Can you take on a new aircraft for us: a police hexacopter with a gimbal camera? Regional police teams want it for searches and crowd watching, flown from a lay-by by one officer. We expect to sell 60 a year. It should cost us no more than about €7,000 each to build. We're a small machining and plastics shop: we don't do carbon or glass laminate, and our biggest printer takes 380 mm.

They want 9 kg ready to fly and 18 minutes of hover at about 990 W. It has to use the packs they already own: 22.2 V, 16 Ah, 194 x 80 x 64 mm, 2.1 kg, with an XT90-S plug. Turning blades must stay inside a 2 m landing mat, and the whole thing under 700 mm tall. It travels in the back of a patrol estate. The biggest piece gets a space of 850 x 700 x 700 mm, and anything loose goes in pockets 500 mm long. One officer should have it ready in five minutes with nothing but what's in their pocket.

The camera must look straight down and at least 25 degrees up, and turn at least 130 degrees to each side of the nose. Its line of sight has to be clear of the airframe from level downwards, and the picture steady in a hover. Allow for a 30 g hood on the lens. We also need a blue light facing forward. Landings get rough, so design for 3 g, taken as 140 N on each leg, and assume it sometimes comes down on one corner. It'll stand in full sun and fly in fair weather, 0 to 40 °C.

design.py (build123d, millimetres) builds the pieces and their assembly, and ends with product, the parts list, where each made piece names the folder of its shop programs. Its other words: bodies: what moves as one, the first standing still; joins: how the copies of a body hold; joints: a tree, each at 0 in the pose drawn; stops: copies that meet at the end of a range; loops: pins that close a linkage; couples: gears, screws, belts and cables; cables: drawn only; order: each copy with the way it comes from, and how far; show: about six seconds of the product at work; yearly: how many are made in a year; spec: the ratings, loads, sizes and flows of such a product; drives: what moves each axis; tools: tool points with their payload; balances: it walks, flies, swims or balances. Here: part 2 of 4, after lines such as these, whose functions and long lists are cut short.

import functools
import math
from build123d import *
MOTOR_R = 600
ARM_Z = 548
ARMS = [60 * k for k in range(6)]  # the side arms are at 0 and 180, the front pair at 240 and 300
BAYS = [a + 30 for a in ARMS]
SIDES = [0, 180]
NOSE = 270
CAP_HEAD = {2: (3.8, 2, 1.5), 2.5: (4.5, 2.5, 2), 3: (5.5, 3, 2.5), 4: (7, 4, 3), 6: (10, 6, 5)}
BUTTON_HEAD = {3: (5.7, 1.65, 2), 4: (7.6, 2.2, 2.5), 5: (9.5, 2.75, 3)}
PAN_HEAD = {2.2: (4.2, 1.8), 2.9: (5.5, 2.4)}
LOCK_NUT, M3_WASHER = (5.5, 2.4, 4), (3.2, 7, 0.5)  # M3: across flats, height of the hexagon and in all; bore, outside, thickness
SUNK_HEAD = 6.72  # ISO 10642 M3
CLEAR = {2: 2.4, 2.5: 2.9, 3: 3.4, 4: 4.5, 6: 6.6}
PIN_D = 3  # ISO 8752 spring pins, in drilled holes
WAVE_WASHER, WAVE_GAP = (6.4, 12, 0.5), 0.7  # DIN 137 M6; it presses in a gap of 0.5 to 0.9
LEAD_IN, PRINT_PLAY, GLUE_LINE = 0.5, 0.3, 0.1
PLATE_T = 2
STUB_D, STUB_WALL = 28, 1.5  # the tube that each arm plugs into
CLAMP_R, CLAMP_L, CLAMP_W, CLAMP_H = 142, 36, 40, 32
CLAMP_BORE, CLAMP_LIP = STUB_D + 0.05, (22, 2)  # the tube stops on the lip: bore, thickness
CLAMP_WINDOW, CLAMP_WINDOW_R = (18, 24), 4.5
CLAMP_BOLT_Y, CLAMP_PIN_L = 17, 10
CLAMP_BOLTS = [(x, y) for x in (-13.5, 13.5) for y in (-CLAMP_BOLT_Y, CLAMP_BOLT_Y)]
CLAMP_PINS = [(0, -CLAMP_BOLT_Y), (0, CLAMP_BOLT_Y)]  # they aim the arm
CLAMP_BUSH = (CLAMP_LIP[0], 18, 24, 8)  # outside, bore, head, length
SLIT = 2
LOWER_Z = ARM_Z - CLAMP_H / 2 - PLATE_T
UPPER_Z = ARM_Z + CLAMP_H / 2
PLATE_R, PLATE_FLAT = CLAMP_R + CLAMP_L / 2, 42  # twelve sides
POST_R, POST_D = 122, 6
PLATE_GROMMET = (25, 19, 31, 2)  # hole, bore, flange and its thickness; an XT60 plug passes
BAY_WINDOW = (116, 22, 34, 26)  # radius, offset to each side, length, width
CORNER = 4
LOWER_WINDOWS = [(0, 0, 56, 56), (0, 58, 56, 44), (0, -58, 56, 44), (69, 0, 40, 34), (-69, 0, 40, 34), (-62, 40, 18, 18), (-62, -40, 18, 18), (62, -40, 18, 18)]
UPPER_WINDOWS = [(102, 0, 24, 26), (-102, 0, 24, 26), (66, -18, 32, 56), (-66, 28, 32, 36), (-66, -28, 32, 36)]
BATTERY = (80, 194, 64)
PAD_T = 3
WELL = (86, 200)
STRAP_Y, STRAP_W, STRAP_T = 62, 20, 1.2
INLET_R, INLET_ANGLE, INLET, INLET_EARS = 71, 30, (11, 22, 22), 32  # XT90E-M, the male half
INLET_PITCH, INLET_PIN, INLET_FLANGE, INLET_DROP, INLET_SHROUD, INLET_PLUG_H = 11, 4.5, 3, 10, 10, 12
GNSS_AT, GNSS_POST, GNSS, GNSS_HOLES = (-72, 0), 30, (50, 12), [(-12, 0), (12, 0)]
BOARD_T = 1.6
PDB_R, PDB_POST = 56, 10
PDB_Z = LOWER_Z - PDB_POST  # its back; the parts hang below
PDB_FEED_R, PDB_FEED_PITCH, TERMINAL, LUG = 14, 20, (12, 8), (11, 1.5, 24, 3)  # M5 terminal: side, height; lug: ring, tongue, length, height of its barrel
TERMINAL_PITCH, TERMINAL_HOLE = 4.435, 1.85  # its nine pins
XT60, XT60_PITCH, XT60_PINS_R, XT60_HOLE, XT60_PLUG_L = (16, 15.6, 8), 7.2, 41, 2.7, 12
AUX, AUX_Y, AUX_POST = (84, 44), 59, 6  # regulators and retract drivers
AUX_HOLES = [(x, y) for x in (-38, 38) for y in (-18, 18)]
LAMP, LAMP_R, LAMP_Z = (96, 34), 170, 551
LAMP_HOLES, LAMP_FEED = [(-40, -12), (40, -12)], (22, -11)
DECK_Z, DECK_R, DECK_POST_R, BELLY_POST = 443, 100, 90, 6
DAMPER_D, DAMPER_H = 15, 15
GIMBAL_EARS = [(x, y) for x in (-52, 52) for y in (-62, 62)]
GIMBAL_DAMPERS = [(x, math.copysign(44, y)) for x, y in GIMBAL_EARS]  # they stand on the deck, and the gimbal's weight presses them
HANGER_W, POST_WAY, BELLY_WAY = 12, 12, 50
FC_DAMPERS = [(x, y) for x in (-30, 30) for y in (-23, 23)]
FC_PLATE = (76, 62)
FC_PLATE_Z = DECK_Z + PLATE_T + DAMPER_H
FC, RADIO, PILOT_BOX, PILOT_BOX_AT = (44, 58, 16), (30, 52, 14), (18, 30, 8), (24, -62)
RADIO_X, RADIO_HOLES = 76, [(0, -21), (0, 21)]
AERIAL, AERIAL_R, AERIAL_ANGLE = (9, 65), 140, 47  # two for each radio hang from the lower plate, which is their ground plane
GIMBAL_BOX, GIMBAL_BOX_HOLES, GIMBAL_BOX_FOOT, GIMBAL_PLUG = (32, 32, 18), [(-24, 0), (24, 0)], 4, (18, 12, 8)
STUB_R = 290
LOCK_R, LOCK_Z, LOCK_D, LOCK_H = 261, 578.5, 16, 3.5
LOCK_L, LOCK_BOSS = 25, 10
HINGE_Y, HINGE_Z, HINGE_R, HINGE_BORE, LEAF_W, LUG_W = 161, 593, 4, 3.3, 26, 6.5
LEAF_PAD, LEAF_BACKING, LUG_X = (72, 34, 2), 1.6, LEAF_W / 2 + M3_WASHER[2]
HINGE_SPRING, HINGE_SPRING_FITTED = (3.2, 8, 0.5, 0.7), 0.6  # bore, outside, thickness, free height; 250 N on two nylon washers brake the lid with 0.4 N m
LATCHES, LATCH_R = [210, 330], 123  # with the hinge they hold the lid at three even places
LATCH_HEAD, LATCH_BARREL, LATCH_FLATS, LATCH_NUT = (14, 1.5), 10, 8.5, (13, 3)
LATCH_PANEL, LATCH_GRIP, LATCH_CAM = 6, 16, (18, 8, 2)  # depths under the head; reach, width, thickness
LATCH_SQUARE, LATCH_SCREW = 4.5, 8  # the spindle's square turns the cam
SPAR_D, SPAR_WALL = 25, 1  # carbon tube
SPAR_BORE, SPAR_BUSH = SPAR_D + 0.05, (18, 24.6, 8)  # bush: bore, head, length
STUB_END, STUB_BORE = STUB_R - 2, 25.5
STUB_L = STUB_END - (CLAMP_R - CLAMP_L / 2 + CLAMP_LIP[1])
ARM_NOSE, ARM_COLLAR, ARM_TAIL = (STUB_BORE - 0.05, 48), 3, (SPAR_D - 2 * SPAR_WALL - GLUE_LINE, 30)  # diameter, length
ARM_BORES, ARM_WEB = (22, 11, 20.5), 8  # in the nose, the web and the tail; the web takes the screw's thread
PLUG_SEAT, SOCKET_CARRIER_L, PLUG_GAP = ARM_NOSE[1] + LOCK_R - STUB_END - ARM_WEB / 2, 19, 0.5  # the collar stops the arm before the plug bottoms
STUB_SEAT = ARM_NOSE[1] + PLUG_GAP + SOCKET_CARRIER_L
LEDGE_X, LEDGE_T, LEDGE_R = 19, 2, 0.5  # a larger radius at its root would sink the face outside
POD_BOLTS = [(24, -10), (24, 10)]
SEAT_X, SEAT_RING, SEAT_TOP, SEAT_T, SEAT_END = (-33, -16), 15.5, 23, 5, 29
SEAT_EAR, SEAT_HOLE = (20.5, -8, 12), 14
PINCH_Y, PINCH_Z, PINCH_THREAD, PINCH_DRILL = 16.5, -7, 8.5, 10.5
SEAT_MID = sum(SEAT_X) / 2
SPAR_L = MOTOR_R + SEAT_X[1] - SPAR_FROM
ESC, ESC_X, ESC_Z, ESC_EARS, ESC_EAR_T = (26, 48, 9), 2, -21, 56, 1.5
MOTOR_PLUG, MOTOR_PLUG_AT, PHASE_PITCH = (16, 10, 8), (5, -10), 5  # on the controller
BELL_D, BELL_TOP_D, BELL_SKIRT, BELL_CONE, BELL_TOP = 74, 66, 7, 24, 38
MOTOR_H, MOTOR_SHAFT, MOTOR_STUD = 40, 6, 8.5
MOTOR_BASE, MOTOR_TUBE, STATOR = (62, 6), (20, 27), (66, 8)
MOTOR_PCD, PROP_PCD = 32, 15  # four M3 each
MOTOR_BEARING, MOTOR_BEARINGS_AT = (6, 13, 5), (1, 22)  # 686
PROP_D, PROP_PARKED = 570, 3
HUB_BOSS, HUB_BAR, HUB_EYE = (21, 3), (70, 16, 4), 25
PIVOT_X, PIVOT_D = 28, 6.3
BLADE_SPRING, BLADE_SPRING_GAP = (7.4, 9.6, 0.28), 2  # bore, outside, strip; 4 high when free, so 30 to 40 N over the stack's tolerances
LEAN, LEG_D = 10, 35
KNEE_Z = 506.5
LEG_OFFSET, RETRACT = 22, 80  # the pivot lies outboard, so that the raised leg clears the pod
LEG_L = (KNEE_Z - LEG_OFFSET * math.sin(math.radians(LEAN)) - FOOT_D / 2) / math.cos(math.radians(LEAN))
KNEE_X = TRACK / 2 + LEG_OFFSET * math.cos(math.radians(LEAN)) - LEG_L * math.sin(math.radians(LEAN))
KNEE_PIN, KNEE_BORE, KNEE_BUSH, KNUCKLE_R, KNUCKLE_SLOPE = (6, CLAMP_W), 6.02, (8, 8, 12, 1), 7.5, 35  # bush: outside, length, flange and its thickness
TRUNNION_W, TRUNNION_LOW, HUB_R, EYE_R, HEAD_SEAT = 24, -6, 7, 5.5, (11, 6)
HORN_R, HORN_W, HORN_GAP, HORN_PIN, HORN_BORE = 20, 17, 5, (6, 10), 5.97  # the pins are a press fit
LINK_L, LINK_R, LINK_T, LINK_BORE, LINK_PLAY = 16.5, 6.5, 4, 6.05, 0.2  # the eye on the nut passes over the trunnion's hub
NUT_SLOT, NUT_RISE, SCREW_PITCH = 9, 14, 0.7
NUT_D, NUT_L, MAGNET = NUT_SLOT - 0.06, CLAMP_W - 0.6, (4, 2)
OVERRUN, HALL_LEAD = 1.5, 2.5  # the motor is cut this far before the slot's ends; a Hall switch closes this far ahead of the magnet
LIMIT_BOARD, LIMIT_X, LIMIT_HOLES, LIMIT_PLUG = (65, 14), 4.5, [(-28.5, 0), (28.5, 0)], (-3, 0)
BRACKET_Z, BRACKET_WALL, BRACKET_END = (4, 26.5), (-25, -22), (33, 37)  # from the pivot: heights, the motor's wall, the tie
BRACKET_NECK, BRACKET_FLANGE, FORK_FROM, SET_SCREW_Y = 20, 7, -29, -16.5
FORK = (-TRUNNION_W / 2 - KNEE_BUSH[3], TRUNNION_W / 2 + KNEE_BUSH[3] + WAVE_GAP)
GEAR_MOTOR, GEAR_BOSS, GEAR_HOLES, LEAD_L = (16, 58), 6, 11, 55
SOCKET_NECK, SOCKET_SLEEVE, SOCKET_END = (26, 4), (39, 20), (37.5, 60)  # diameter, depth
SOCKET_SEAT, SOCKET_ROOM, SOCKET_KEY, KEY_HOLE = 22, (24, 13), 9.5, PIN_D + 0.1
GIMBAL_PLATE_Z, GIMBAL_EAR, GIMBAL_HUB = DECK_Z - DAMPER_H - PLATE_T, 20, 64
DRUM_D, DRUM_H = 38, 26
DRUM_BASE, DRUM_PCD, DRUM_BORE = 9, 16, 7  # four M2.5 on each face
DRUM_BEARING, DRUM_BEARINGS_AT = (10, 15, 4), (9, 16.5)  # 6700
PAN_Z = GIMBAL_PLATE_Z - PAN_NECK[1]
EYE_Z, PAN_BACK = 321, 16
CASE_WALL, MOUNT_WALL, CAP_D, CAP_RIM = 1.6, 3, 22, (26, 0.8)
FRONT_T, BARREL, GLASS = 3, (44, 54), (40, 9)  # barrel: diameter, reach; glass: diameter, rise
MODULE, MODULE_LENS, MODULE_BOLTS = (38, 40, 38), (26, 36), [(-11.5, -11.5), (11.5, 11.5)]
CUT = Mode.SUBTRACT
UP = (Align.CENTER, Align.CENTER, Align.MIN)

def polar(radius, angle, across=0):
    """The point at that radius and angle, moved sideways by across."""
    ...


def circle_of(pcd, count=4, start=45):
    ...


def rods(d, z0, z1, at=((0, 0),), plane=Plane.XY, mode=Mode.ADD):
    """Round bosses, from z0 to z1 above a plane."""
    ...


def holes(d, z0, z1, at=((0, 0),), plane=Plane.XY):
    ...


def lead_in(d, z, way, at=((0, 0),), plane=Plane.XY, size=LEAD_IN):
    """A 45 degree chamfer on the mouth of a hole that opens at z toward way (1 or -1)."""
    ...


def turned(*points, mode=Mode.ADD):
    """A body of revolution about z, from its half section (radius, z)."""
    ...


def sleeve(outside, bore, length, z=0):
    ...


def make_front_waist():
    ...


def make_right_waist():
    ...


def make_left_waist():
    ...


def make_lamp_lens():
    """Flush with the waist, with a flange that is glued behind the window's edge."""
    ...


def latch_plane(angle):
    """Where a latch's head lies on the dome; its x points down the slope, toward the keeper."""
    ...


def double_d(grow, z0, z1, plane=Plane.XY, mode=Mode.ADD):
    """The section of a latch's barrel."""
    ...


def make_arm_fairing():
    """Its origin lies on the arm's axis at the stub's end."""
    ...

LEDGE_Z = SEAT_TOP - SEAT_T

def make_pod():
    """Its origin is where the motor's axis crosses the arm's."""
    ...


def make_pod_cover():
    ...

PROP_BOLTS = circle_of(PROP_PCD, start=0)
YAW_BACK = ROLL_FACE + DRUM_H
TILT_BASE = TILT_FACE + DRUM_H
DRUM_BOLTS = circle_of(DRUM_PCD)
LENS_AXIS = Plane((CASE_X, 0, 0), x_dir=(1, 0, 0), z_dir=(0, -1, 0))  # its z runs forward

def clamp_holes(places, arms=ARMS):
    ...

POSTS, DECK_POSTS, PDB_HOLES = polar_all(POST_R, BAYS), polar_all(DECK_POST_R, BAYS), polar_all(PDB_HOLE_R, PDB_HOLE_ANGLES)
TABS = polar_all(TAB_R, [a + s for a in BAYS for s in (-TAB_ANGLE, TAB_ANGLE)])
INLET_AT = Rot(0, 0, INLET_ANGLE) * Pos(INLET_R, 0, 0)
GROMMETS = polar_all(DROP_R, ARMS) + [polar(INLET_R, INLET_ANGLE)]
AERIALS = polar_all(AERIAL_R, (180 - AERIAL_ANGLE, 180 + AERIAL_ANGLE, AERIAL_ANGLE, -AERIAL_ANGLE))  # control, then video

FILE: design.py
RADIO_BOLTS = [(side * RADIO_X + x, y) for side in (-1, 1) for x, y in RADIO_HOLES]
GNSS_POSTS = [(GNSS_AT[0] + x, GNSS_AT[1] + y) for x, y in GNSS_HOLES]
FEEDS = [polar(PDB_FEED_R, INLET_ANGLE, side * PDB_FEED_PITCH / 2) for side in (1, -1)]  # plus, minus
INLET_BOLTS = [polar(INLET_R, INLET_ANGLE, s * INLET_EARS / 2) for s in (-1, 1)]


def centre_plate(windows, bays):
    """What both centre plates share: twelve sides, the holes of clamps and posts, and windows that lighten them."""
    radius, offset, length, width = BAY_WINDOW
    with BuildSketch() as plate:
        Polygon(*[polar(PLATE_R, a, s * PLATE_FLAT / 2) for a in ARMS for s in (-1, 1)], align=None)
        fillet(plate.vertices(), CORNER)
        with Locations(*clamp_holes(CLAMP_BOLTS), *POSTS):
            Circle(CLEAR[3] / 2, mode=CUT)
        with Locations(*[Rot(0, 0, a) * Pos(radius, s * offset) for a in bays for s in (-1, 1)]):
            RectangleRounded(length, width, 2 * CORNER, mode=CUT)
        for x, y, w, h in windows:
            with Locations((x, y)):
                RectangleRounded(w, h, 2 * CORNER, mode=CUT)
    return plate.sketch


def make_lower_plate():
    blank = centre_plate(LOWER_WINDOWS, BAYS)
    with BuildPart() as plate:
        with BuildSketch():
            add(blank)
            with Locations(*TABS, *DECK_POSTS, *PDB_HOLES, *AERIALS):
                Circle(CLEAR[3] / 2, mode=CUT)
            with Locations(*clamp_holes(CLAMP_PINS)):
                Circle(PIN_D / 2, mode=CUT)
            with Locations(*GROMMETS):
                Circle(PLATE_GROMMET[0] / 2, mode=CUT)
            with GridLocations(BATTERY[0] + STRAP_T, 2 * STRAP_Y, 2, 2):
                SlotOverall(STRAP_W + 4, 3, rotation=90, mode=CUT)
        extrude(amount=PLATE_T)
    return plate.part


def make_upper_plate():
    blank = centre_plate(UPPER_WINDOWS, [a for a in BAYS if a % 90])
    with BuildPart() as plate:
        with BuildSketch():
            add(blank)
            RectangleRounded(*WELL, 2 * CORNER, mode=CUT)
            with Locations(INLET_AT):
                RectangleRounded(INLET[0] + 0.6, INLET[1] + 0.6, 1, mode=CUT)
            with Locations(*GNSS_POSTS, *INLET_BOLTS):
                Circle(CLEAR[3] / 2, mode=CUT)
        extrude(amount=PLATE_T)
    return plate.part


def make_battery_pad():
    with BuildPart() as pad:
        with BuildSketch():
            RectangleRounded(BATTERY[0] - 6, 2 * DECK_POST_R - 12, CORNER)
            RectangleRounded(30, 110, CORNER, mode=CUT)
        extrude(amount=PAD_T)
    return pad.part


def make_deck():
    with BuildPart() as deck:
        with BuildSketch() as outline:
            RegularPolygon(DECK_R, 12)
            fillet(outline.vertices(), 2 * CORNER)
            with Locations(*DECK_POSTS, *RADIO_BOLTS, *[(x, AUX_Y + y) for x, y in AUX_HOLES]):
                Circle(CLEAR[3] / 2, mode=CUT)
            with Locations(*GIMBAL_DAMPERS, *FC_DAMPERS):
                Circle(CLEAR[4] / 2, mode=CUT)
            RectangleRounded(40, 54, 2 * CORNER, mode=CUT)
            with Locations(*GIMBAL_EARS):
                Circle(POST_WAY / 2, mode=CUT)
            with Locations((10 - RADIO_X, 0)):  # the other side stays whole: it spreads the video transmitter's heat
                RectangleRounded(44, 30, 2 * CORNER, mode=CUT)
            with GridLocations(14, 2 * AUX_Y, 5, 2):
                SlotOverall(42, 9, rotation=90, mode=CUT)
        extrude(amount=PLATE_T)
    return deck.part


def make_damping_plate():
    with BuildPart() as plate:
        with BuildSketch():
            RectangleRounded(*FC_PLATE, 2 * CORNER)
            with Locations(*FC_DAMPERS):
                Circle(CLEAR[4] / 2, mode=CUT)
            RectangleRounded(24, 38, CORNER, mode=CUT)
        extrude(amount=PLATE_T)
    return plate.part


def make_root_clamp():
    """Its origin lies on the arm's axis. The four screws of the upper plate draw its slit shut."""
    with BuildPart() as clamp:
        Box(CLAMP_L, CLAMP_W, CLAMP_H)
        holes(CLAMP_BORE, CLAMP_LIP[1] - CLAMP_L / 2, CLAMP_L, plane=Plane.YZ)
        lead_in(CLAMP_BORE, CLAMP_L / 2, 1, plane=Plane.YZ)
        holes(CLAMP_LIP[0], -CLAMP_L, 0, plane=Plane.YZ)
        with BuildSketch(Plane.XZ):
            RectangleRounded(*CLAMP_WINDOW, CLAMP_WINDOW_R)
        extrude(amount=CLAMP_W, both=True, mode=CUT)
        Box(CLAMP_L, CLAMP_W, SLIT, align=(Align.CENTER, Align.MIN, Align.CENTER), mode=CUT)
        holes(CLEAR[3], 0, CLAMP_H, CLAMP_BOLTS)
        holes(3, -CLAMP_H, 0, CLAMP_BOLTS)
        holes(PIN_D, -CLAMP_H, 0, CLAMP_PINS)
    return clamp.part


LOCK_AXIS = Plane((0, 0, LOCK_R - STUB_END), x_dir=(1, 0, 0), z_dir=(0, 1, 0))  # of stub tube and spigot: their z runs out along the arm from the tube's mouth, their y is up


def make_stub_tube():
    r, raw, bore = STUB_D / 2, STUB_D / 2 - STUB_WALL, STUB_BORE / 2
    with BuildPart() as tube:
        turned((raw, -STUB_L), (r - LEAD_IN, -STUB_L), (r, LEAD_IN - STUB_L), (r, 0), (bore + LEAD_IN, 0), (bore, -LEAD_IN), (bore, -STUB_SEAT), (raw, -STUB_SEAT))
        holes(CLEAR[4], 0, STUB_D, plane=LOCK_AXIS)
    return tube.part


def make_arm_spigot():
    """Its tail is bonded into the spar in a jig that sets the thread upright, parallel to the motor's axis."""
    (nose, nose_l), (tail, tail_l), (seat, way, bore) = ARM_NOSE, ARM_TAIL, ARM_BORES
    end, web = ARM_COLLAR + tail_l, (PLUG_SEAT - nose_l, PLUG_SEAT - nose_l + ARM_WEB)
    with BuildPart() as spigot:
        turned((seat / 2, -nose_l), (nose / 2 - 1, -nose_l), (nose / 2, 1 - nose_l), (nose / 2, 0), (STUB_D / 2, 0), (STUB_D / 2, ARM_COLLAR), (tail / 2, ARM_COLLAR),
               (tail / 2, end - 0.3), (tail / 2 - 0.3, end), (bore / 2, end), (bore / 2, web[1]), (way / 2, web[1]), (way / 2, web[0]), (seat / 2, web[0]))
        for d, z, toward in ((way, web[0], -1), (way, web[1], 1), (bore, end, 1)):  # the wires pass these edges
            lead_in(d, z, toward)
        holes(4, 0, STUB_D, plane=LOCK_AXIS)
    return spigot.part


def keyed(wide, high):
    """The section of a plug that two bevels key; on a power plug they mark the minus pole."""
    with BuildSketch() as section:
        Rectangle(wide, high)
        chamfer(section.vertices().group_by(Axis.X)[-1], high / 4)
    return section.sketch


def carrier(seat, length, deep):
    """Holds one half of an arm's connector in a bore. Its face is z = 0."""
    pocket = keyed(XT60[1] + 2 * GLUE_LINE, XT60[2] + 2 * GLUE_LINE)
    with BuildPart() as part:
        rods(seat - 2 * GLUE_LINE, *sorted((0, length)))
        chamfer(part.edges().filter_by(GeomType.CIRCLE), 0.3)
        extrude(pocket, amount=deep, mode=CUT)
        with BuildSketch():
            SlotCenterToCenter(XT60_PITCH, 5)
        extrude(amount=length, mode=CUT)
        with BuildSketch(Plane.XY.offset(math.copysign(2, length))):  # behind the face it is flat above and below
            with Locations((0, -seat / 2), (0, seat / 2)):
                Rectangle(seat, seat - XT60[2] - 3)
        extrude(amount=length, mode=CUT)
    return part.part


def make_socket_carrier():
    return carrier(STUB_BORE, -SOCKET_CARRIER_L, -XT60[0])


def make_plug_carrier():
    return carrier(ARM_BORES[0], PLUG_SEAT, XT60_PLUG_L)


def seat_outline():
    """The ring, its ear and the table's end, seen along the spar."""
    ear_y, ear_low, ear_high = SEAT_EAR
    tangent = math.degrees(math.atan2(ear_low, ear_y) - math.acos(SEAT_RING / math.hypot(ear_y, ear_low)))
    with BuildSketch() as outline:
        Circle(SEAT_RING)
        Polygon((-SEAT_RING, 0), polar(SEAT_RING, tangent), (ear_y, ear_low), (ear_y, ear_high), (SEAT_RING, ear_high), (SEAT_RING, SEAT_TOP), (-SEAT_RING, SEAT_TOP), align=None)
        fillet(outline.vertices().sort_by_distance((SEAT_RING, ear_high, 0))[0], 4.2)
    return outline.sketch


def make_motor_seat():
    """A slit ring on the spar's end and a table for the motor. Its origin is where the motor's axis crosses the spar's."""
    outline = seat_outline()
    with BuildPart() as seat:
        with BuildSketch(Plane.YZ.offset(SEAT_X[0])):
            add(outline)
        extrude(amount=SEAT_X[1] - SEAT_X[0])
        with BuildSketch(Plane.XY.offset(LEDGE_Z)) as table:
            with Locations((SEAT_X[1], 0)):
                Rectangle(SEAT_END - SEAT_X[1], 2 * SEAT_RING, align=(Align.MIN, Align.CENTER))
            fillet(table.vertices().group_by(Axis.X)[-1], CORNER)
        extrude(amount=SEAT_T)
        holes(SPAR_BORE, SEAT_X[0], SEAT_X[1], plane=Plane.YZ)
        lead_in(SPAR_BORE, SEAT_X[0], -1, plane=Plane.YZ)
        with Locations((SEAT_MID, 0, 0)):
            Box(SEAT_X[1] - SEAT_X[0], SEAT_EAR[0], SLIT, align=(Align.CENTER, Align.MIN, Align.CENTER), mode=CUT)
        pinch = [(SEAT_MID, PINCH_Y)]
        holes(6, -SEAT_RING, PINCH_Z, pinch)
        holes(CLEAR[3], PINCH_Z, 0, pinch)
        holes(3, 0, PINCH_THREAD, pinch)
        holes(2.5, 0, PINCH_DRILL, pinch)
        holes(SEAT_HOLE, LEDGE_Z, SEAT_TOP)
        holes(CLEAR[3], LEDGE_Z, SEAT_TOP, circle_of(MOTOR_PCD))
        holes(3, LEDGE_Z, SEAT_TOP, POD_BOLTS)
    return seat.part


# A nut on a lead screw lifts the leg's horn by two links. With the gear down the links stand square to the slots, at dead centre:
# a landing goes from horn to links, nut and bracket, and none of it into the screw. Screw, slots and pins are greased.

HORN_DOWN = math.degrees(math.asin((NUT_RISE - LINK_L) / HORN_R))
HORN_ANGLE = HORN_DOWN - LEAN  # from the leg's x
HORN_EYE = polar(HORN_R, HORN_ANGLE)
NUT_DOWN = polar(HORN_R, HORN_DOWN)[0]
HORN_UP = polar(HORN_R, HORN_DOWN + RETRACT)
NUT_UP = HORN_UP[0] - math.sqrt(LINK_L ** 2 - (NUT_RISE - HORN_UP[1]) ** 2)
NUT_STROKE = NUT_DOWN - NUT_UP
HALL_AT = (NUT_UP + OVERRUN - HALL_LEAD, NUT_DOWN + HALL_LEAD)
BRACKET_ROOT, BRACKET_SEAT = (CLAMP_R - CLAMP_L / 2 - KNEE_X, CLAMP_R + CLAMP_L / 2 - KNEE_X), LOWER_Z - KNEE_Z
BRACKET_BOLTS, BRACKET_PINS = ([(CLAMP_R + x - KNEE_X, y) for x, y in places] for places in (CLAMP_BOLTS, CLAMP_PINS))
GEAR_BOLTS = [(0, NUT_RISE + GEAR_HOLES / 2), (0, NUT_RISE - GEAR_HOLES / 2)]  # a straight key passes over and under the nut
LIMIT_BOLTS = [(LIMIT_X + x, NUT_RISE + y) for x, y in LIMIT_HOLES]
POCKET_R, BOSS_BORE, MOTOR_BORE = 4.1, GEAR_BOSS + 0.2, GEAR_MOTOR[0] + 0.5


def bracket_outline():
    (low, high), root, end = BRACKET_Z, BRACKET_ROOT[0], BRACKET_END[1]
    inboard, outboard = math.radians(KNUCKLE_SLOPE), math.atan2(low, end) + math.asin(KNUCKLE_R / math.hypot(end, low))
    apex = polar(KNUCKLE_R / math.cos((inboard + outboard) / 2), math.degrees(outboard - inboard) / 2 - 90)
    spread = (KNUCKLE_R + low * math.cos(inboard)) / math.sin(inboard)
    with BuildSketch() as side:
        Polygon((root, low), (-spread, low), apex, (end, low), (end, high), (FORK_FROM + 10, high), (FORK_FROM + 2, BRACKET_SEAT), (root, BRACKET_SEAT), align=None)
        fillet(side.vertices().sort_by(Axis.Y)[0], KNUCKLE_R)
        fillet([v for v in side.vertices() if root + 1 < v.X < end - 1 and v.Y > 0], 8.5)
    return side.sketch


def nut_slot():
    with BuildSketch() as slot:
        with Locations(((NUT_UP + NUT_DOWN + OVERRUN) / 2, NUT_RISE)):
            SlotCenterToCenter(NUT_STROKE + OVERRUN, NUT_SLOT)
    return slot.sketch


def fork_pocket(xs=(BRACKET_WALL[1], BRACKET_END[0])):
    with BuildSketch() as pocket:
        with Locations((xs[0], FORK[0])):
            RectangleRounded(xs[1] - xs[0], FORK[1] - FORK[0], POCKET_R, align=Align.MIN)
    return pocket.sketch


def make_leg_bracket():
    """Pinned and bolted under a side clamp. Its origin is the leg's pivot. Its neck is a closed tube round the motor, for the twist of a landing on one foot."""
    outline, slot, pocket, high = bracket_outline(), nut_slot(), fork_pocket(), BRACKET_Z[1]
    with BuildPart() as bracket:
        with BuildSketch(Plane.XZ):
            add(outline)
            add(slot, mode=CUT)
            Circle(KNEE_BORE / 2, mode=CUT)
        extrude(amount=CLAMP_W / 2, both=True)
        for way in (-1, 1):
            with BuildSketch(Plane.XZ.offset(way * BRACKET_NECK / 2)):
                under = BRACKET_SEAT - BRACKET_FLANGE
                Polygon((BRACKET_ROOT[0], 0), (FORK_FROM, 0), (FORK_FROM, high), (BRACKET_ROOT[1], high), (BRACKET_ROOT[1], under), (BRACKET_ROOT[0], under), align=None)
            extrude(amount=way * CLAMP_W, mode=CUT)
            lead_in(KNEE_BORE, way * CLAMP_W / 2, way, plane=Plane.XZ)
        extrude(pocket, amount=high, both=True, mode=CUT)
        holes(MOTOR_BORE, BRACKET_ROOT[0], BRACKET_WALL[0], [(0, NUT_RISE)], Plane.YZ)
        lead_in(MOTOR_BORE, BRACKET_ROOT[0], -1, [(0, NUT_RISE)], Plane.YZ)
        holes(BOSS_BORE, BRACKET_WALL[0], BRACKET_END[1], [(0, NUT_RISE)], Plane.YZ)
        holes(CLEAR[2], BRACKET_WALL[0], BRACKET_END[1], GEAR_BOLTS, Plane.YZ)
        holes(3, -KNUCKLE_R, 0, [(0, SET_SCREW_Y)])
        holes(CLEAR[3], 0, high, BRACKET_BOLTS)
        holes(KEY_HOLE, 0, high, BRACKET_PINS)
        holes(2, CLAMP_W / 2 - 5.5, CLAMP_W, LIMIT_BOLTS, Plane.XZ)
        holes(1.6, CLAMP_W / 2 - 6.5, CLAMP_W, LIMIT_BOLTS, Plane.XZ)
    return bracket.part


def trunnion_outline(horn):
    """Seen along the pivot, with or without the tapered horn."""
    back, taper = -LEG_OFFSET - SOCKET_NECK[0] / 2, math.degrees(math.asin((HUB_R - EYE_R) / HORN_R))
    round_the_end = (HORN_ANGLE - 90 + taper, HORN_ANGLE, HORN_ANGLE + 90 - taper)
    hub = [Vector(polar(HUB_R, a)) for a in round_the_end]
    tip = [Vector(HORN_EYE) + Vector(polar(EYE_R, a)) for a in round_the_end] if horn else hub
    heel = (hub[0].X + (TRUNNION_LOW - hub[0].Y) / math.tan(math.radians(HORN_ANGLE + taper)), TRUNNION_LOW)
    with BuildSketch() as side:
        with BuildLine():
            Polyline((0, HUB_R), (back, HUB_R), (back, TRUNNION_LOW), heel, tip[0])
            ThreePointArc(*tip)
            if horn:
                Line(tip[2], hub[2])
            RadiusArc(hub[2], (0, HUB_R), -HUB_R)
        make_face()
        fillet(side.vertices().sort_by_distance((*heel, 0))[0], 6.5)
    return side.sketch


def make_trunnion():
    """The head of a leg, with a forked horn. With the gear raised, one screw takes the leg off."""
    body, horn = trunnion_outline(horn=False), trunnion_outline(horn=True)
    with BuildPart() as trunnion:
        extrude(Plane.XZ * body, amount=TRUNNION_W / 2, both=True)
        extrude(Plane.XZ * horn, amount=HORN_W / 2, both=True)
        with Locations(Rot(0, -HORN_ANGLE, 0) * Pos(HUB_R + 2, 0, 0)):  # the lead screw passes between the cheeks
            Box(HORN_R, HORN_GAP, 4 * HUB_R, align=(Align.MIN, Align.CENTER, Align.CENTER), mode=CUT)
        holes(KNEE_BUSH[0], -TRUNNION_W, TRUNNION_W, plane=Plane.XZ)
        holes(HORN_BORE, -TRUNNION_W, TRUNNION_W, [HORN_EYE], Plane.XZ)
        for way in (-1, 1):
            lead_in(KNEE_BUSH[0], way * TRUNNION_W / 2, way, plane=Plane.XZ)
            lead_in(HORN_BORE, way * HORN_W / 2, way, [HORN_EYE], Plane.XZ, 0.3)
        holes(CLEAR[6], TRUNNION_LOW, HUB_R, [(-LEG_OFFSET, 0)])
        holes(HEAD_SEAT[0], HUB_R - HEAD_SEAT[1], HUB_R, [(-LEG_OFFSET, 0)])
        holes(PIN_D, TRUNNION_LOW, HUB_R, [(SOCKET_KEY - LEG_OFFSET, 0)])
    return trunnion.part


def make_lock_link():
    """Its origin is the nut's axis."""
    taper, eye = math.degrees(math.asin((LINK_R - EYE_R) / LINK_L)), Vector(0, -LINK_L)
    with BuildPart() as link:
        with BuildSketch():
            with BuildLine():
                big = ThreePointArc(*[polar(LINK_R, a) for a in (-taper, 90, 180 + taper)])
                small = ThreePointArc(*[eye + Vector(polar(EYE_R, a)) for a in (180 + taper, 270, -taper)])
                Line(big @ 1, small @ 0)
                Line(small @ 1, big @ 0)
            make_face()
            Circle(NUT_SLOT / 2, mode=CUT)
            with Locations(eye):
                Circle(LINK_BORE / 2, mode=CUT)
        extrude(amount=LINK_T)
    return link.part


def make_barrel_nut():
    """The magnet is glued into its end with the north pole toward the limit board."""
    with BuildPart() as nut:
        rods(NUT_D, -NUT_L / 2, NUT_L / 2)
        chamfer(nut.edges().filter_by(GeomType.CIRCLE), LEAD_IN)
        holes(4, -NUT_D, NUT_D, plane=Plane.YZ)
        holes(MAGNET[0] + GLUE_LINE, NUT_L / 2 - MAGNET[1], NUT_L)
    return nut.part



def make_power_board():
    """Its parts face down in the aircraft: it is turned over about x."""
    with BuildPart() as board:
        with BuildSketch():
            Circle(PDB_R)
            with Locations(*PDB_HOLES):
                Circle(1.6, mode=CUT)
            with Locations(*[polar(XT60_PINS_R, a, s * XT60_PITCH / 2) for a in ARMS for s in (-1, 1)]):
                Circle(XT60_HOLE / 2, mode=CUT)
            with Locations(*[(x, -y) for x, y in FEEDS]), GridLocations(TERMINAL_PITCH, TERMINAL_PITCH, 3, 3):
                Circle(TERMINAL_HOLE / 2, mode=CUT)
        extrude(amount=BOARD_T)
    return board.part


def square_board(size, mounts, screw=3):
    with BuildPart() as board:
        with BuildSketch():
            RectangleRounded(*size, 2)
            with Locations(*mounts):
                Circle(screw / 2 + 0.1, mode=CUT)
        extrude(amount=BOARD_T)
    return board.part


def make_regulator_board():
    return square_board(AUX, AUX_HOLES)


def make_limit_board():
    """It covers the nut's slot; its two Hall switches feel the magnet through it."""
    return square_board(LIMIT_BOARD, LIMIT_HOLES, 2)


def make_lamp_board():
    return square_board(LAMP, LAMP_HOLES)


# ---------------------------------------------------------------- bought units

def make_motor_base():
    (d, t), (tube, top) = MOTOR_BASE, MOTOR_TUBE
    with BuildPart() as base:
        turned((5.5, 0), (d / 2 - 1, 0), (d / 2, 1), (d / 2, t), (tube / 2, t), (tube / 2, top), (5.5, top))
        for z in MOTOR_BEARINGS_AT:
            holes(MOTOR_BEARING[1], z, z + MOTOR_BEARING[2])
        holes(9, 0, t, circle_of(48, 4) + circle_of(46, 2, 0))
        holes(3, 0, t, circle_of(MOTOR_PCD))
    return base.part


def make_motor_windings():
    d, stack = STATOR
    middle = (BELL_SKIRT + BELL_CONE) / 2
    with BuildPart() as stator:
        rods(d, middle - stack / 2, middle + stack / 2)
        rods(d - 3, middle - stack / 2 - 3.5, middle + stack / 2 + 3.5)
        holes(MOTOR_TUBE[0], 0, BELL_CONE)
        with Locations((0, 0, middle)), PolarLocations(d / 2 - 5, 24):
            Box(14, 1.4, BELL_CONE, mode=CUT)
    return stator.part


def make_motor_bell():
    r, top, gap = BELL_D / 2, BELL_TOP_D / 2, STATOR[0] / 2 + 0.3
    with BuildPart() as bell:
        turned((0, 0.5), (MOTOR_SHAFT / 2, 0.5), (MOTOR_SHAFT / 2, MOTOR_TUBE[1] + 0.1), (4, MOTOR_TUBE[1] + 0.1), (4, BELL_TOP - 4), (HUB_BOSS[0] / 2, BELL_TOP - 4),
               (HUB_BOSS[0] / 2 + 2, BELL_TOP - 2), (top - 1.4, BELL_TOP - 2), (r - 1.8, BELL_CONE), (gap, BELL_CONE - 1), (gap, BELL_SKIRT), (r, BELL_SKIRT), (r, BELL_CONE),
               (top, BELL_TOP), (HUB_BOSS[0] / 2 + 4, BELL_TOP), (HUB_BOSS[0] / 2, MOTOR_H), (MOTOR_SHAFT / 2, MOTOR_H), (MOTOR_SHAFT / 2, MOTOR_H + MOTOR_STUD - 0.8),
               (MOTOR_SHAFT / 2 - 0.8, MOTOR_H + MOTOR_STUD), (0, MOTOR_H + MOTOR_STUD))
        with Locations((0, 0, BELL_TOP - 3.8)), PolarLocations(top, 12):  # side vents
            Box(8, 11, 2.8, mode=CUT)
        with BuildSketch(Plane.XY.offset(BELL_TOP - 3)):  # windows between six spokes
            with PolarLocations(22.5, 6):
                Trapezoid(24, 12, 62, rotation=90)
        extrude(amount=4, mode=CUT)
        with Locations((0, 0, BELL_SKIRT)), PolarLocations(gap, 28):  # gaps between the magnets
            Box(3.6, 1.5, BELL_CONE - BELL_SKIRT - 2, align=UP, mode=CUT)
        holes(3, BELL_TOP - 4, MOTOR_H, PROP_BOLTS)
    return bell.part


def bearing(bore, outside, width):
    with BuildPart() as part:
        step = (outside - bore) / 6
        a, b = bore / 2 + step, outside / 2 - step
        turned((bore / 2 + 0.02, 0), (a, 0), (a, 0.3), (b, 0.3), (b, 0), (outside / 2, 0), (outside / 2, width), (b, width), (b, width - 0.3), (a, width - 0.3), (a, width), (bore / 2 + 0.02, width))
    return part.part

def make_drum_base():
    bore, outside, width = DRUM_BEARING
    top = DRUM_BEARINGS_AT[1] + width
    with BuildPart() as base:
        turned((DRUM_BORE / 2, 0), (DRUM_D / 2 - 0.6, 0), (DRUM_D / 2, 0.6), (DRUM_D / 2, DRUM_BASE), (outside / 2 + 1.2, DRUM_BASE), (outside / 2 + 1.2, top),
               (bore / 2 + 1.5, top), (bore / 2 + 1.5, DRUM_BASE - 0.5), (14, DRUM_BASE - 0.5), (14, DRUM_BASE - 2.5), (DRUM_BORE / 2, DRUM_BASE - 2.5))
        for z in DRUM_BEARINGS_AT:
            holes(outside, z, z + width)
        holes(2.5, 0, 6, DRUM_BOLTS)
    return base.part


def make_drum_encoder():
    with BuildPart() as board:
        rods(28, DRUM_BASE - 2.5, DRUM_BASE - 1.5)
        holes(DRUM_BEARING[0] + 1, 0, DRUM_BASE)
    return board.part


def make_drum_windings():
    with BuildPart() as stator:
        rods(DRUM_D - 7, DRUM_BASE + 1.5, DRUM_H - 6)
        holes(DRUM_BEARING[1] + 2.4, 0, DRUM_H)
        with Locations((0, 0, DRUM_H / 2)), PolarLocations(DRUM_D / 2 - 5, 12):
            Box(7, 1.4, DRUM_H, mode=CUT)
    return stator.part


def make_drum_bell():
    shaft, r = DRUM_BEARING[0] / 2, DRUM_D / 2
    with BuildPart() as bell:
        turned((DRUM_BORE / 2, DRUM_BASE - 2.2), (shaft, DRUM_BASE - 2.2), (shaft, DRUM_H - 5), (r - 3.2, DRUM_H - 5), (r - 3.2, DRUM_BASE + 0.4), (r, DRUM_BASE + 0.4),
               (r, DRUM_H - 0.6), (r - 0.6, DRUM_H), (DRUM_BORE / 2, DRUM_H))
        holes(2.5, DRUM_H - 5, DRUM_H, DRUM_BOLTS)
    return bell.part


def make_retract_motor():
    """Its face is z = 0."""
    with BuildPart() as motor:
        rods(GEAR_MOTOR[0], -GEAR_MOTOR[1], 0)
        chamfer(motor.edges().filter_by(GeomType.CIRCLE), LEAD_IN)
        rods(GEAR_BOSS, 0, 2.5)
        holes(4.05, -10, 3)
        holes(2, -4.5, 0, circle_of(GEAR_HOLES, 2, 0))
    return motor.part


def make_lead_screw():
    with BuildPart() as screw:
        rods(4, -10, LEAD_L)
        chamfer(screw.edges().filter_by(GeomType.CIRCLE), 0.4)
    return screw.part


def case(size, corner=3):
    with BuildPart() as box:
        with BuildSketch():
            RectangleRounded(size[0], size[1], corner)
        extrude(amount=size[2])
        chamfer(box.faces().sort_by(Axis.Z)[-1].edges(), 1)
    return box.part


PHASES = [(k * PHASE_PITCH, MOTOR_PLUG[2] / 2) for k in (-1, 0, 1)]


def make_speed_controller():
    with BuildPart() as esc:
        add(case(ESC, 2))
        with BuildSketch():
            SlotOverall(ESC_EARS + 6, 7, rotation=90)
            with Locations((0, -ESC_EARS / 2), (0, ESC_EARS / 2)):
                Circle(CLEAR[2] / 2, mode=CUT)
        extrude(amount=ESC_EAR_T)
        with GridLocations(4, 1, 5, 1):  # its heat sink looks at the vents
            Box(2, ESC[1] - 8, 2, align=UP, mode=CUT)
        with Locations((*MOTOR_PLUG_AT, ESC[2] - 1)):  # the socket for the motor's plug
            Box(MOTOR_PLUG[0], MOTOR_PLUG[1], MOTOR_PLUG[2] + 1, align=(Align.CENTER, Align.MAX, Align.MIN))
        holes(3.5, 0, 7, PHASES, Plane(Pos(*MOTOR_PLUG_AT, ESC[2]) * Plane.XZ.location))
    return esc.part


def make_motor_plug():
    """It meets its socket at y = 0, and lies on z = 0."""
    section = keyed(MOTOR_PLUG[0], MOTOR_PLUG[2])
    with BuildPart() as plug:
        extrude(Plane.XZ * Pos(0, MOTOR_PLUG[2] / 2) * section, amount=-MOTOR_PLUG[1])
        rods(3.5, 0, 6.5, PHASES, Plane.XZ)
    return plug.part


def make_battery():
    with BuildPart() as pack:
        Box(*BATTERY, align=UP)
        fillet(pack.edges(), 4)
    return pack.part


def make_strap():
    """It is threaded through the bare lower plate and stays there; it opens over the battery."""
    high = PLATE_T + PAD_T + BATTERY[2]
    with BuildPart() as strap:
        with BuildSketch(Plane.XZ) as loop:
            with Locations((0, high / 2)):
                RectangleRounded(BATTERY[0] + 2 * STRAP_T, high + 2 * STRAP_T, STRAP_T + 0.5)
                RectangleRounded(BATTERY[0], high, 0.5, mode=CUT)
        extrude(amount=STRAP_W / 2, both=True)
    return strap.part


INLET_PINS, INLET_TOP = [(0, -INLET_PITCH / 2), (0, INLET_PITCH / 2)], INLET[2] - INLET_DROP


def make_inlet():
    """The aircraft's half, dead when unplugged: two pins inside a keyed shroud. Its flange lies on z = 0."""
    floor, shroud = INLET_TOP - INLET_SHROUD, Rot(0, 0, -90) * keyed(INLET[1] - 2, INLET[0] - 2)
    with BuildPart() as inlet:
        with BuildSketch(Plane.XY.offset(-INLET_DROP)):
            RectangleRounded(INLET[0], INLET[1], 2)
        extrude(amount=INLET[2])
        with BuildSketch():
            SlotOverall(INLET_EARS + 8, INLET[0] + 1, rotation=90)
        extrude(amount=INLET_FLANGE)
        holes(3, 0, INLET_FLANGE, [(0, -INLET_EARS / 2), (0, INLET_EARS / 2)])
        extrude(Pos(0, 0, floor) * shroud, amount=INLET_SHROUD, mode=CUT)
        rods(INLET_PIN, floor, INLET_TOP - 1.5, INLET_PINS)
    return inlet.part


def make_battery_plug():
    """The pack's half, XT90-S: its live contacts lie deep in the nose. The nose runs down from z = 0."""
    nose = Rot(0, 0, -90) * keyed(INLET[1] - 2.2, INLET[0] - 2.2)
    with BuildPart() as plug:
        add(case((INLET[0], INLET[1], INLET_PLUG_H), 2))
        extrude(nose, amount=0.3 - INLET_SHROUD)
        holes(INLET_PIN, -INLET_SHROUD, 0, INLET_PINS)
    return plug.part


def make_terminal():
    """It stands on z = 0; its nine pins are not drawn"""
    side, high = TERMINAL
    with BuildPart() as terminal:
        add(case((side, side, high), 1.5))
        holes(5, 0.5, high)
    return terminal.part


def make_lug():
    """Its tongue lies on z = 0, and its barrel points along x."""
    ring, t, length, rise = LUG
    with BuildPart() as lug:
        with BuildSketch():
            Circle(ring / 2)
            Rectangle(length / 2, ring - 3, align=(Align.MIN, Align.CENTER))
            Circle(5.3 / 2, mode=CUT)
        extrude(amount=t)
        rods(8.5, length / 2 - 2, length, [(0, rise)], Plane.YZ)
        holes(6.2, length / 2 + 1, length, [(0, rise)], Plane.YZ)
    return lug.part


def xt60(socket):
    """XT60 halves; they meet at x = 0, and the socket lies on z = 0."""
    length, wide, high = XT60
    pins, section = [(-XT60_PITCH / 2, high / 2), (XT60_PITCH / 2, high / 2)], keyed(wide, high)
    with BuildPart() as half:
        extrude(Plane.YZ * Pos(0, high / 2) * section, amount=-length if socket else XT60_PLUG_L)
        rods(3.5, -7, 0, pins, Plane.YZ, CUT if socket else Mode.ADD)
    return half.part


def make_receiver():
    with BuildPart() as puck:
        rods(GNSS[0], 0, GNSS[1])
        fillet(puck.edges().sort_by(Axis.Z)[-1], 5)
        holes(3, 0, 7, GNSS_HOLES)
    return puck.part


def make_radio(finned):
    with BuildPart() as radio:
        add(case(RADIO))
        holes(3, 0, 5, RADIO_HOLES)
        if finned:
            with Locations((0, 0, RADIO[2])), GridLocations(1, 4, 1, 7):
                Box(RADIO[0], 2.5, 12, mode=CUT)
    return radio.part


def make_aerial():
    """It hangs from z = 0."""
    d, length = AERIAL
    with BuildPart() as aerial:
        turned((0, 0), (d / 2, 0), (d / 2, -14), (d / 2 - 1.5, -18), (d / 2 - 2, 1 - length), (d / 2 - 3, -length), (0, -length))
        holes(3, -5, 0)
    return aerial.part


def gimbal_key(grip=0):
    """The nose of the gimbal's plug, on the plane where it meets its socket."""
    wide, _, high = GIMBAL_PLUG
    return Plane.XZ * Pos(0, GIMBAL_BOX[2] + high / 2) * keyed(wide - 3 + grip, high - 3 + grip)


def make_gimbal_controller():
    """It stands on the gimbal plate, over the pan motor's screws and leads, with one socket for all that comes from the aircraft."""
    key = gimbal_key()
    with BuildPart() as box:
        add(case(GIMBAL_BOX))
        with BuildSketch():
            SlotCenterPoint((0, 0), GIMBAL_BOX_HOLES[1], 7)
        extrude(amount=GIMBAL_BOX_FOOT)
        holes(3, 0, GIMBAL_BOX_FOOT, GIMBAL_BOX_HOLES)
        holes(DRUM_PCD + 7, 0, GIMBAL_BOX_FOOT)
        with Locations((0, 0, GIMBAL_BOX[2])):
            Box(*GIMBAL_PLUG, align=(Align.CENTER, Align.MIN, Align.MIN))
        extrude(key, amount=-7, mode=CUT)
    return box.part


def make_gimbal_plug():
    key = gimbal_key(0.04)
    with BuildPart() as plug:
        with Locations((0, 0, GIMBAL_BOX[2] + 0.5)):
            Box(GIMBAL_PLUG[0], GIMBAL_PLUG[1], GIMBAL_PLUG[2] - 1, align=(Align.CENTER, Align.MAX, Align.MIN))
        extrude(key, amount=-6.5)
    return plug.part


def make_camera_module():
    """Its front face is z = 0, and the lens looks along +z."""
    with BuildPart() as module:
        Box(MODULE[0], MODULE[2], MODULE[1], align=(Align.CENTER, Align.CENTER, Align.MAX))
        chamfer(module.faces().sort_by(Axis.Z)[0].edges(), 2)
        rods(MODULE_LENS[0], 0, MODULE_LENS[1])
        holes(MODULE_LENS[0] - 5, MODULE_LENS[1] - 1.5, MODULE_LENS[1])
        holes(2, -6, 0, MODULE_BOLTS)
    return module.part


def make_front_glass():
    r, rise = GLASS[0] / 2, GLASS[1]
    with BuildPart() as glass:
        with BuildSketch(Plane.XZ):
            with BuildLine():
                TangentArc((0, 2 + rise), (r, 2), tangent=(1, 0))
                Polyline((r, 2), (r, 0), (r - 2, 0))
                TangentArc((0, rise), (r - 2, 0), tangent=(1, 0))
                Line((0, rise), (0, 2 + rise))
            make_face()
        revolve(axis=Axis.Z)
    return glass.part


def make_damper():
    r = DAMPER_D / 2
    with BuildPart() as damper:
        turned((0, 0), (r - 0.3, 0), (r - 0.3, 1.5), (r, 1.5), (r, DAMPER_H - 1.5), (r - 0.3, DAMPER_H - 1.5), (r - 0.3, DAMPER_H), (0, DAMPER_H))
        holes(4, 0, 5)
        holes(4, DAMPER_H - 5, DAMPER_H)
    return damper.part


def grommet(size, panel):
    """The panel reaches down from z = 0."""
    hole, bore, flange, t = size
    with BuildPart() as ring:
        rods(flange, 0, t)
        rods(flange, -panel - t, -panel)
        fillet(ring.edges().filter_by(GeomType.CIRCLE), 0.4 * t)
        rods(hole, -panel, 0)
        holes(bore, -panel - t, t)
        fillet([e for e in ring.edges().filter_by(GeomType.CIRCLE) if abs(e.radius - bore / 2) < 0.01], 0.2 * t)
    return ring.part


def make_blade_spring():
    """As fitted, 0.15 into the washer below and the yoke above."""
    bore, outside, t = BLADE_SPRING
    pitch = (BLADE_SPRING_GAP + 0.2) / 3
    swing = (pitch + 0.1 - t) / 2
    with BuildPart() as spring:
        for k in range(3):
            level, inset = swing - 0.15 + pitch * k, 0.1 * (k % 2)
            rims = [Edge.make_spline([Vector(*polar(r, a), level + swing * math.cos(math.radians(3 * a + 180 * k))) for a in range(30, 390, 15)], periodic=True, parameters=list(range(25)))
                    for r in (bore / 2 + inset, outside / 2 - inset)]
            add(Solid.extrude(Face.make_surface_from_curves(*rims), (0, 0, t)))
    return spring.part


def make_latch_body():
    """Its head bears on z = 0."""
    head, high = LATCH_HEAD
    with BuildPart() as body:
        turned((0, 0), (head / 2, 0), (head / 2, 0.4), (head / 2 - 2, high), (0, high))
        double_d(0, 1 - LATCH_GRIP, 0)
        holes(7.1, -LATCH_GRIP, high)
    return body.part


def make_latch_spindle():
    with BuildPart() as spindle:
        rods(7, -LATCH_GRIP, LATCH_HEAD[1])
        with Locations((0, 0, LATCH_HEAD[1])):
            Box(7, 1.6, 3, mode=CUT)
        with BuildSketch(Plane.XY.offset(-LATCH_GRIP)):
            Rectangle(LATCH_SQUARE, LATCH_SQUARE)
        extrude(amount=0.2 - LATCH_CAM[2])
        holes(3, -LATCH_GRIP - LATCH_CAM[2], LATCH_SCREW - LATCH_GRIP)
    return spindle.part


def make_latch_cam():
    reach, wide, thick = LATCH_CAM
    with BuildPart() as cam:
        with BuildSketch(Plane.XY.offset(-LATCH_GRIP)):
            with Locations(((reach - wide / 2) / 2, 0)):
                SlotOverall(reach + wide / 2, wide)
            Rectangle(LATCH_SQUARE + 0.1, LATCH_SQUARE + 0.1, mode=CUT)
        extrude(amount=-thick)
    return cam.part


def make_latch_nut():
    with BuildPart() as nut:
        with BuildSketch(Plane.XY.offset(-LATCH_PANEL)):
            RegularPolygon(LATCH_NUT[0] / 2, 6, major_radius=False, rotation=30)
            Circle(LATCH_BARREL / 2, mode=CUT)
        extrude(amount=-LATCH_NUT[1])
    return nut.part


def make_hole_plug():
    """Six fingers snap behind the wall; the head lies on z = 0."""
    r, head = CAP_D / 2 - 0.1, CAP_RIM[0] / 2
    with BuildPart() as plug:
        turned((0, CAP_RIM[1]), (head - 0.4, CAP_RIM[1]), (head, 0.4), (head, 0), (r, 0), (r, -CASE_WALL - 0.1), (r + 0.5, -CASE_WALL - 0.4), (r - 0.3, -4), (r - 0.8, -4), (r - 0.8, 0), (0, 0))
        with Locations((0, 0, -4.2)), PolarLocations(r, 6):
            Box(4, 2, 4, align=UP, mode=CUT)
    return plug.part


def snap_bush(size, panel):
    """Four fingers snap behind the panel; the head lies on z = 0."""
    outside, bore, head, length = size
    r = outside / 2
    with BuildPart() as bush:
        turned((bore / 2, -length), (r - 0.3, -length), (r + 0.5, -panel - 0.4), (r, -panel - 0.1), (r, 0), (head / 2, 0), (head / 2, 1), (bore / 2 + 0.6, 1), (bore / 2, 0.4))
        with Locations((0, 0, -length)), PolarLocations(r, 4):
            Box(6, 1.2, length, align=UP, mode=CUT)
    return bush.part


def make_spar_bush():
    """It lines the spar's mouth; the head lies on z = 0."""
    (bore, head, length), r = SPAR_BUSH, SPAR_D / 2 - SPAR_WALL
    with BuildPart() as bush:
        turned((r - 1, -length), (r - 0.3, -length), (r, 1 - length), (r, 0), (head / 2, 0), (head / 2, 1), (bore / 2 + 0.6, 1), (bore / 2, 0.4), (bore / 2, -1))
    return bush.part


def make_hinge_spring():
    """A disc spring, its rim on z = 0, drawn at its free height."""
    bore, outside, t, free = HINGE_SPRING
    with BuildPart() as disc:
        turned((outside / 2, 0), (outside / 2, t), (bore / 2, free), (bore / 2, free - t))
    return disc.part


def make_pivot_bush():
    """Its flange seats on z = 0."""
    outside, length, flange, t = KNEE_BUSH
    bore = KNEE_PIN[0] + 0.02
    with BuildPart() as bush:
        turned((bore / 2, t - length), (outside / 2 - 0.2, t - length), (outside / 2, t + 0.6 - length), (outside / 2, 0), (flange / 2, 0), (flange / 2, t), (bore / 2, t))
    return bush.part


def spring_pin(d, length):
    """It runs down from z = 0."""
    wall = d / 5
    with BuildPart() as pin:
        with Locations((0, 0, -length / 2)):
            Cylinder(d / 2, length)
            chamfer(pin.edges().filter_by(GeomType.CIRCLE), wall, wall / 2)
            Cylinder(d / 2 - wall, length, mode=CUT)
        with Locations((0, -d / 2, -length / 2)):
            Box(0.12 * d, d, length, mode=CUT)
    return pin.part


def standoff(length):
    """Hexagonal, with an M3 stud below z = 0."""
    with BuildPart() as part:
        with BuildSketch():
            RegularPolygon(5.5 / 2, 6, major_radius=False)
        extrude(amount=length)
        rods(3, -6, 0)
        holes(3, max(length - 8, 1), length)
    return part.part


def dowel(d, length):
    with BuildPart() as pin:
        rods(d, 0, length)
        chamfer(pin.edges().filter_by(GeomType.CIRCLE), d / 10)
    return pin.part


def key_socket(across, top, deep):
    with BuildSketch(Plane.XY.offset(top)) as hexagon:
        RegularPolygon(across / 2, 6, major_radius=False)
    extrude(hexagon.sketch, amount=-deep, mode=CUT)


def shank(d, length):
    return [(0, -length), (0.38 * d, -length), (d / 2, 0.12 * d - length)]


def cap_screw(d, length):
    head, high, key = CAP_HEAD[d]
    with BuildPart() as screw:
        turned(*shank(d, length), (d / 2, 0), (head / 2, 0), (head / 2, 0.9 * high), (0.45 * head, high), (0, high))
        key_socket(key, high, 0.55 * high)
    return screw.part


def button_screw(d, length):
    head, high, key = BUTTON_HEAD[d]
    with BuildPart() as screw:
        turned(*shank(d, length), (d / 2, 0), (head / 2, 0), (head / 2, 0.15 * high), (0.4 * head, 0.65 * high), (0.24 * head, high), (0, high))
        key_socket(key, high, 0.6 * high)
    return screw.part


def sunk_screw(length):
    with BuildPart() as screw:
        turned(*shank(3, length), (1.5, 1.5 - SUNK_HEAD / 2), (SUNK_HEAD / 2, 0), (0, 0))
        key_socket(2, 0, 1.3)
    return screw.part


def tapping_screw(d, length):
    head, high = PAN_HEAD[d]
    with BuildPart() as screw:
        turned((0, -length), (0.1 * d, -length), (d / 2, 0.8 * d - length), (d / 2, 0), (head / 2, 0), (head / 2, 0.58 * high), (0.33 * head, high), (0, high))
        with Locations(Pos(0, 0, high), Pos(0, 0, high) * Rot(0, 0, 90)):
            Box(0.5 * head, 0.12 * head, high, mode=CUT)
    return screw.part


def make_thumb_screw():
    with BuildPart() as screw:
        turned(*shank(4, LOCK_L), (2, 0), (LOCK_D / 2, 0), (LOCK_D / 2, LOCK_H - 1), (LOCK_D / 2 - 1.5, LOCK_H), (0, LOCK_H))
    return screw.part


def set_screw(d, length):
    with BuildPart() as screw:
        turned(*shank(d, length), (d / 2, 0), (0, 0))
        key_socket(d / 2, 0, d / 2)
    return screw.part


def lock_nut():
    across, metal, high = LOCK_NUT
    with BuildPart() as nut:
        with BuildSketch():
            RegularPolygon(across / 2, 6, major_radius=False)
        extrude(amount=metal)
        rods(0.94 * across, metal, high)
        holes(3, 0, high)
    return nut.part


# ---------------------------------------------------------------- places

OVER = Rot(180, 0, 0)
ARM_AT = [Rot(0, 0, a) * Pos(0, 0, ARM_Z) for a in ARMS]
POD_AT = [arm * Pos(MOTOR_R, 0, 0) for arm in ARM_AT]
MOTOR_AT = [pod * Pos(0, 0, SEAT_TOP) for pod in POD_AT]
SENSE = [(-1) ** k for k in range(6)]  # 1 turns anticlockwise, seen from above
BELL_AT = [motor * Rot(0, 0, 90 + PROP_PARKED * sense) for motor, sense in zip(MOTOR_AT, SENSE)]
HUB_AT = [bell * Pos(0, 0, MOTOR_H) for bell in BELL_AT]
KNEE_AT = [Rot(0, 0, a) * Pos(KNEE_X, 0, KNEE_Z) for a in SIDES]
LEG_AT = [knee * Rot(0, -LEAN, 0) for knee in KNEE_AT]
SOCKET_AT = [leg * Pos(-LEG_OFFSET, 0, TRUNNION_LOW) for leg in LEG_AT]
SKID_AT = [leg * Pos(-LEG_OFFSET, 0, -LEG_L) for leg in LEG_AT]
LINKS_AT = [side * (HORN_W / 2 + LINK_PLAY + LINK_T / 2) for side in (1, -1)]
NUT_AT = [knee * Pos(NUT_DOWN, 0, NUT_RISE) * Plane.XZ.location for knee in KNEE_AT]
LIMIT_AT = [knee * Pos(LIMIT_X, -CLAMP_W / 2, NUT_RISE) * Plane.XZ.location for knee in KNEE_AT]
STUB_AT = [arm * Pos(STUB_END, 0, 0) * Plane.YZ.location for arm in ARM_AT]
EYE = Pos(0, -PAN_BACK, EYE_Z)
DRUM_AT = [Pos(0, 0, PAN_Z) * OVER, EYE * Pos(0, YAW_BACK, 0) * Rot(90, 0, 0), EYE * Pos(TILT_BASE, 0, 0) * Rot(0, -90, 0)]  # pan, roll, tilt
LATCH_AT = [latch_plane(a).location for a in LATCHES]
LENS_AT = EYE * LENS_AXIS.location
LAMP_AT = Rot(0, 0, NOSE) * Pos(LAMP_R - BOARD_T, 0, LAMP_Z) * Plane.YZ.location
ALONG_X, ALONG_Y = Rot(0, 90, 0), Rot(-90, 0, 0)
LOWER_TOP, UPPER_TOP, DECK_TOP = LOWER_Z + PLATE_T, UPPER_Z + PLATE_T, DECK_Z + PLATE_T
AUX_Z, FC_Z, PDB_FACE = DECK_TOP + AUX_POST, FC_PLATE_Z + PLATE_T, PDB_Z - BOARD_T
PLUG_R, GIMBAL_TOP = STUB_END - ARM_NOSE[1], GIMBAL_PLATE_Z + PLATE_T
LUG_TURN = math.degrees(math.atan2(PDB_FEED_PITCH - INLET_PITCH, 2 * (INLET_R - PDB_FEED_R)))
LUG_AT = [Pos(*at, PDB_FACE - TERMINAL[1]) * Rot(0, 0, INLET_ANGLE - side * LUG_TURN) * OVER for at, side in zip(FEEDS, (1, -1))]
HINGE_AT, HINGE_HALF = Pos(0, HINGE_Y, HINGE_Z) * ALONG_X, LUG_X + LUG_W + M3_WASHER[2]
PLAIN_ARMS = [a for a in ARMS if a not in SIDES]


def spots(places, z, frames=(Location(),), turn=Location()):
    """Locations at height z over the places, in each of the frames."""
    return [frame * Pos(x, y, z) * turn for frame in frames for x, y in places]


def pivots(z, hubs=HUB_AT):
    return [hub * Rot(0, 0, a) * Pos(PIVOT_X, 0, z) for hub in hubs for a in (0, 180)]


def copies(places, piece):
    return [place * piece for place in places]


if __name__ == "__main__":
    pod, cap, damper, aerial, m3_nut, m3_washer = make_pod(), make_hole_plug(), make_damper(), make_aerial(), lock_nut(), sleeve(M3_WASHER[1], M3_WASHER[0], M3_WASHER[2])
    xt60_socket, xt60_plug, wave = xt60(True), xt60(False), sleeve(WAVE_WASHER[1], WAVE_WASHER[0], WAVE_WASHER[2])
    m3x6, m3x8, m25x8, m4x6 = button_screw(3, 6), button_screw(3, 8), cap_screw(2.5, 8), button_screw(4, 6)
    assembly = Compound(children=[
        Pos(0, 0, LOWER_Z) * make_lower_plate(),  # Lower plate-1
        *copies(spots(GROMMETS, LOWER_TOP), grommet(PLATE_GROMMET, PLATE_T)),  # Plate grommet
        Pos(0, 0, UPPER_Z) * make_upper_plate(),  # Upper plate-1
        *copies(spots([(CLAMP_R, 0)], 0, ARM_AT), make_root_clamp()),  # Root clamp
        *copies(spots(clamp_holes(CLAMP_PINS), ARM_Z - CLAMP_WINDOW[1] / 2), spring_pin(PIN_D, CLAMP_PIN_L)),  # Clamp pin
        *copies(spots([(CLAMP_R - CLAMP_L / 2, 0)], 0, ARM_AT, Rot(0, -90, 0)), snap_bush(CLAMP_BUSH, CLAMP_LIP[1])),  # Clamp bush
        *copies(spots(clamp_holes(CLAMP_BOLTS, PLAIN_ARMS), LOWER_Z, turn=OVER), m3x8),  # Clamp foot screw
        *copies(spots(clamp_holes(CLAMP_BOLTS), UPPER_TOP), cap_screw(3, 25)),  # Clamp screw
        *copies(spots(POSTS, LOWER_TOP), sleeve(POST_D, 3, CLAMP_H)),  # Hub post
        *copies(spots(POSTS, LOWER_Z, turn=OVER), m3x8),  # Hub post screw
        *copies(spots(PDB_HOLES, PDB_Z), sleeve(POST_D, 3, PDB_POST)),  # Power board post
        *copies(spots(PDB_HOLES, LOWER_TOP) + spots(PDB_HOLES, PDB_FACE, turn=OVER), m3x6),  # Power board screw
        Pos(0, 0, PDB_Z) * OVER * make_power_board(),  # Power board-1
        *copies(spots(FEEDS, PDB_FACE, turn=OVER), make_terminal()),  # Power terminal
        *copies(LUG_AT, make_lug()),  # Cable lug
        *copies(spots([(0, 0)], LUG[1], LUG_AT), button_screw(5, 8)),  # Terminal screw
        *copies([Rot(0, 0, a) * Pos(PDB_R, 0, PDB_FACE - XT60[2]) for a in ARMS], xt60_socket),  # Arm socket
        *copies([Rot(0, 0, a) * Pos(PDB_R, 0, PDB_FACE - XT60[2]) for a in ARMS], xt60_plug),  # Arm plug
        Rot(0, 0, NOSE) * make_front_waist(),  # Front waist-1
        Rot(0, 0, NOSE + 120) * make_right_waist(),  # Right waist-1
        Rot(0, 0, NOSE - 120) * make_left_waist(),  # Left waist-1
        *copies(spots(TABS, LOWER_TOP), tapping_screw(2.9, 9.5)),  # Waist screw
        *copies(spots([(LOCK_R, 0)], LOCK_Z - ARM_Z, ARM_AT), make_thumb_screw()),  # Arm lock screw
        Rot(0, 0, NOSE) * make_lamp_lens(),  # Lamp lens-1
        LAMP_AT * make_lamp_board(),  # Lamp board-1
        *copies(spots(LAMP_HOLES, 0, [LAMP_AT], OVER), tapping_screw(2.9, 9.5)),  # Lamp screw
        *copies(STUB_AT, make_stub_tube()),  # Stub tube
        *copies(spots([(0, 0)], -ARM_NOSE[1] - PLUG_GAP, STUB_AT), make_socket_carrier()),  # Socket carrier
        *copies(spots([(PLUG_R - PLUG_GAP, 0)], -XT60[2] / 2, ARM_AT), xt60_socket),  # Stub socket
        *copies(STUB_AT, make_arm_spigot()),  # Arm spigot
        *copies(spots([(0, 0)], -ARM_NOSE[1], STUB_AT), make_plug_carrier()),  # Plug carrier
        *copies(spots([(PLUG_R, 0)], -XT60[2] / 2, ARM_AT), xt60_plug),  # Spigot plug
        *copies(spots([(0, 0)], ARM_COLLAR, STUB_AT), sleeve(SPAR_D, SPAR_D - 2 * SPAR_WALL, SPAR_L)),  # Spar
        *copies(spots([(0, 0)], ARM_COLLAR + SPAR_L, STUB_AT), make_spar_bush()),  # Spar bush
        *copies(spots([(STUB_R, 0)], 0, ARM_AT), make_arm_fairing()),  # Arm fairing
        *copies(POD_AT[:4], pod),  # Pod
        *copies(POD_AT[4:], pod),  # Front pod
        *copies(POD_AT, make_pod_cover()),  # Pod cover
        *copies(spots(POD_BOLTS, LEDGE_Z - LEDGE_T - 2, POD_AT, OVER), cap_screw(3, 8)),  # Pod screw
        *copies(POD_AT, make_motor_seat()),  # Motor seat
        *copies(spots([(SEAT_MID, PINCH_Y)], PINCH_Z, POD_AT, OVER), cap_screw(3, 14)),  # Pinch screw
        *copies(spots([(ESC_X, 0)], ESC_Z, POD_AT), make_speed_controller()),  # Speed controller
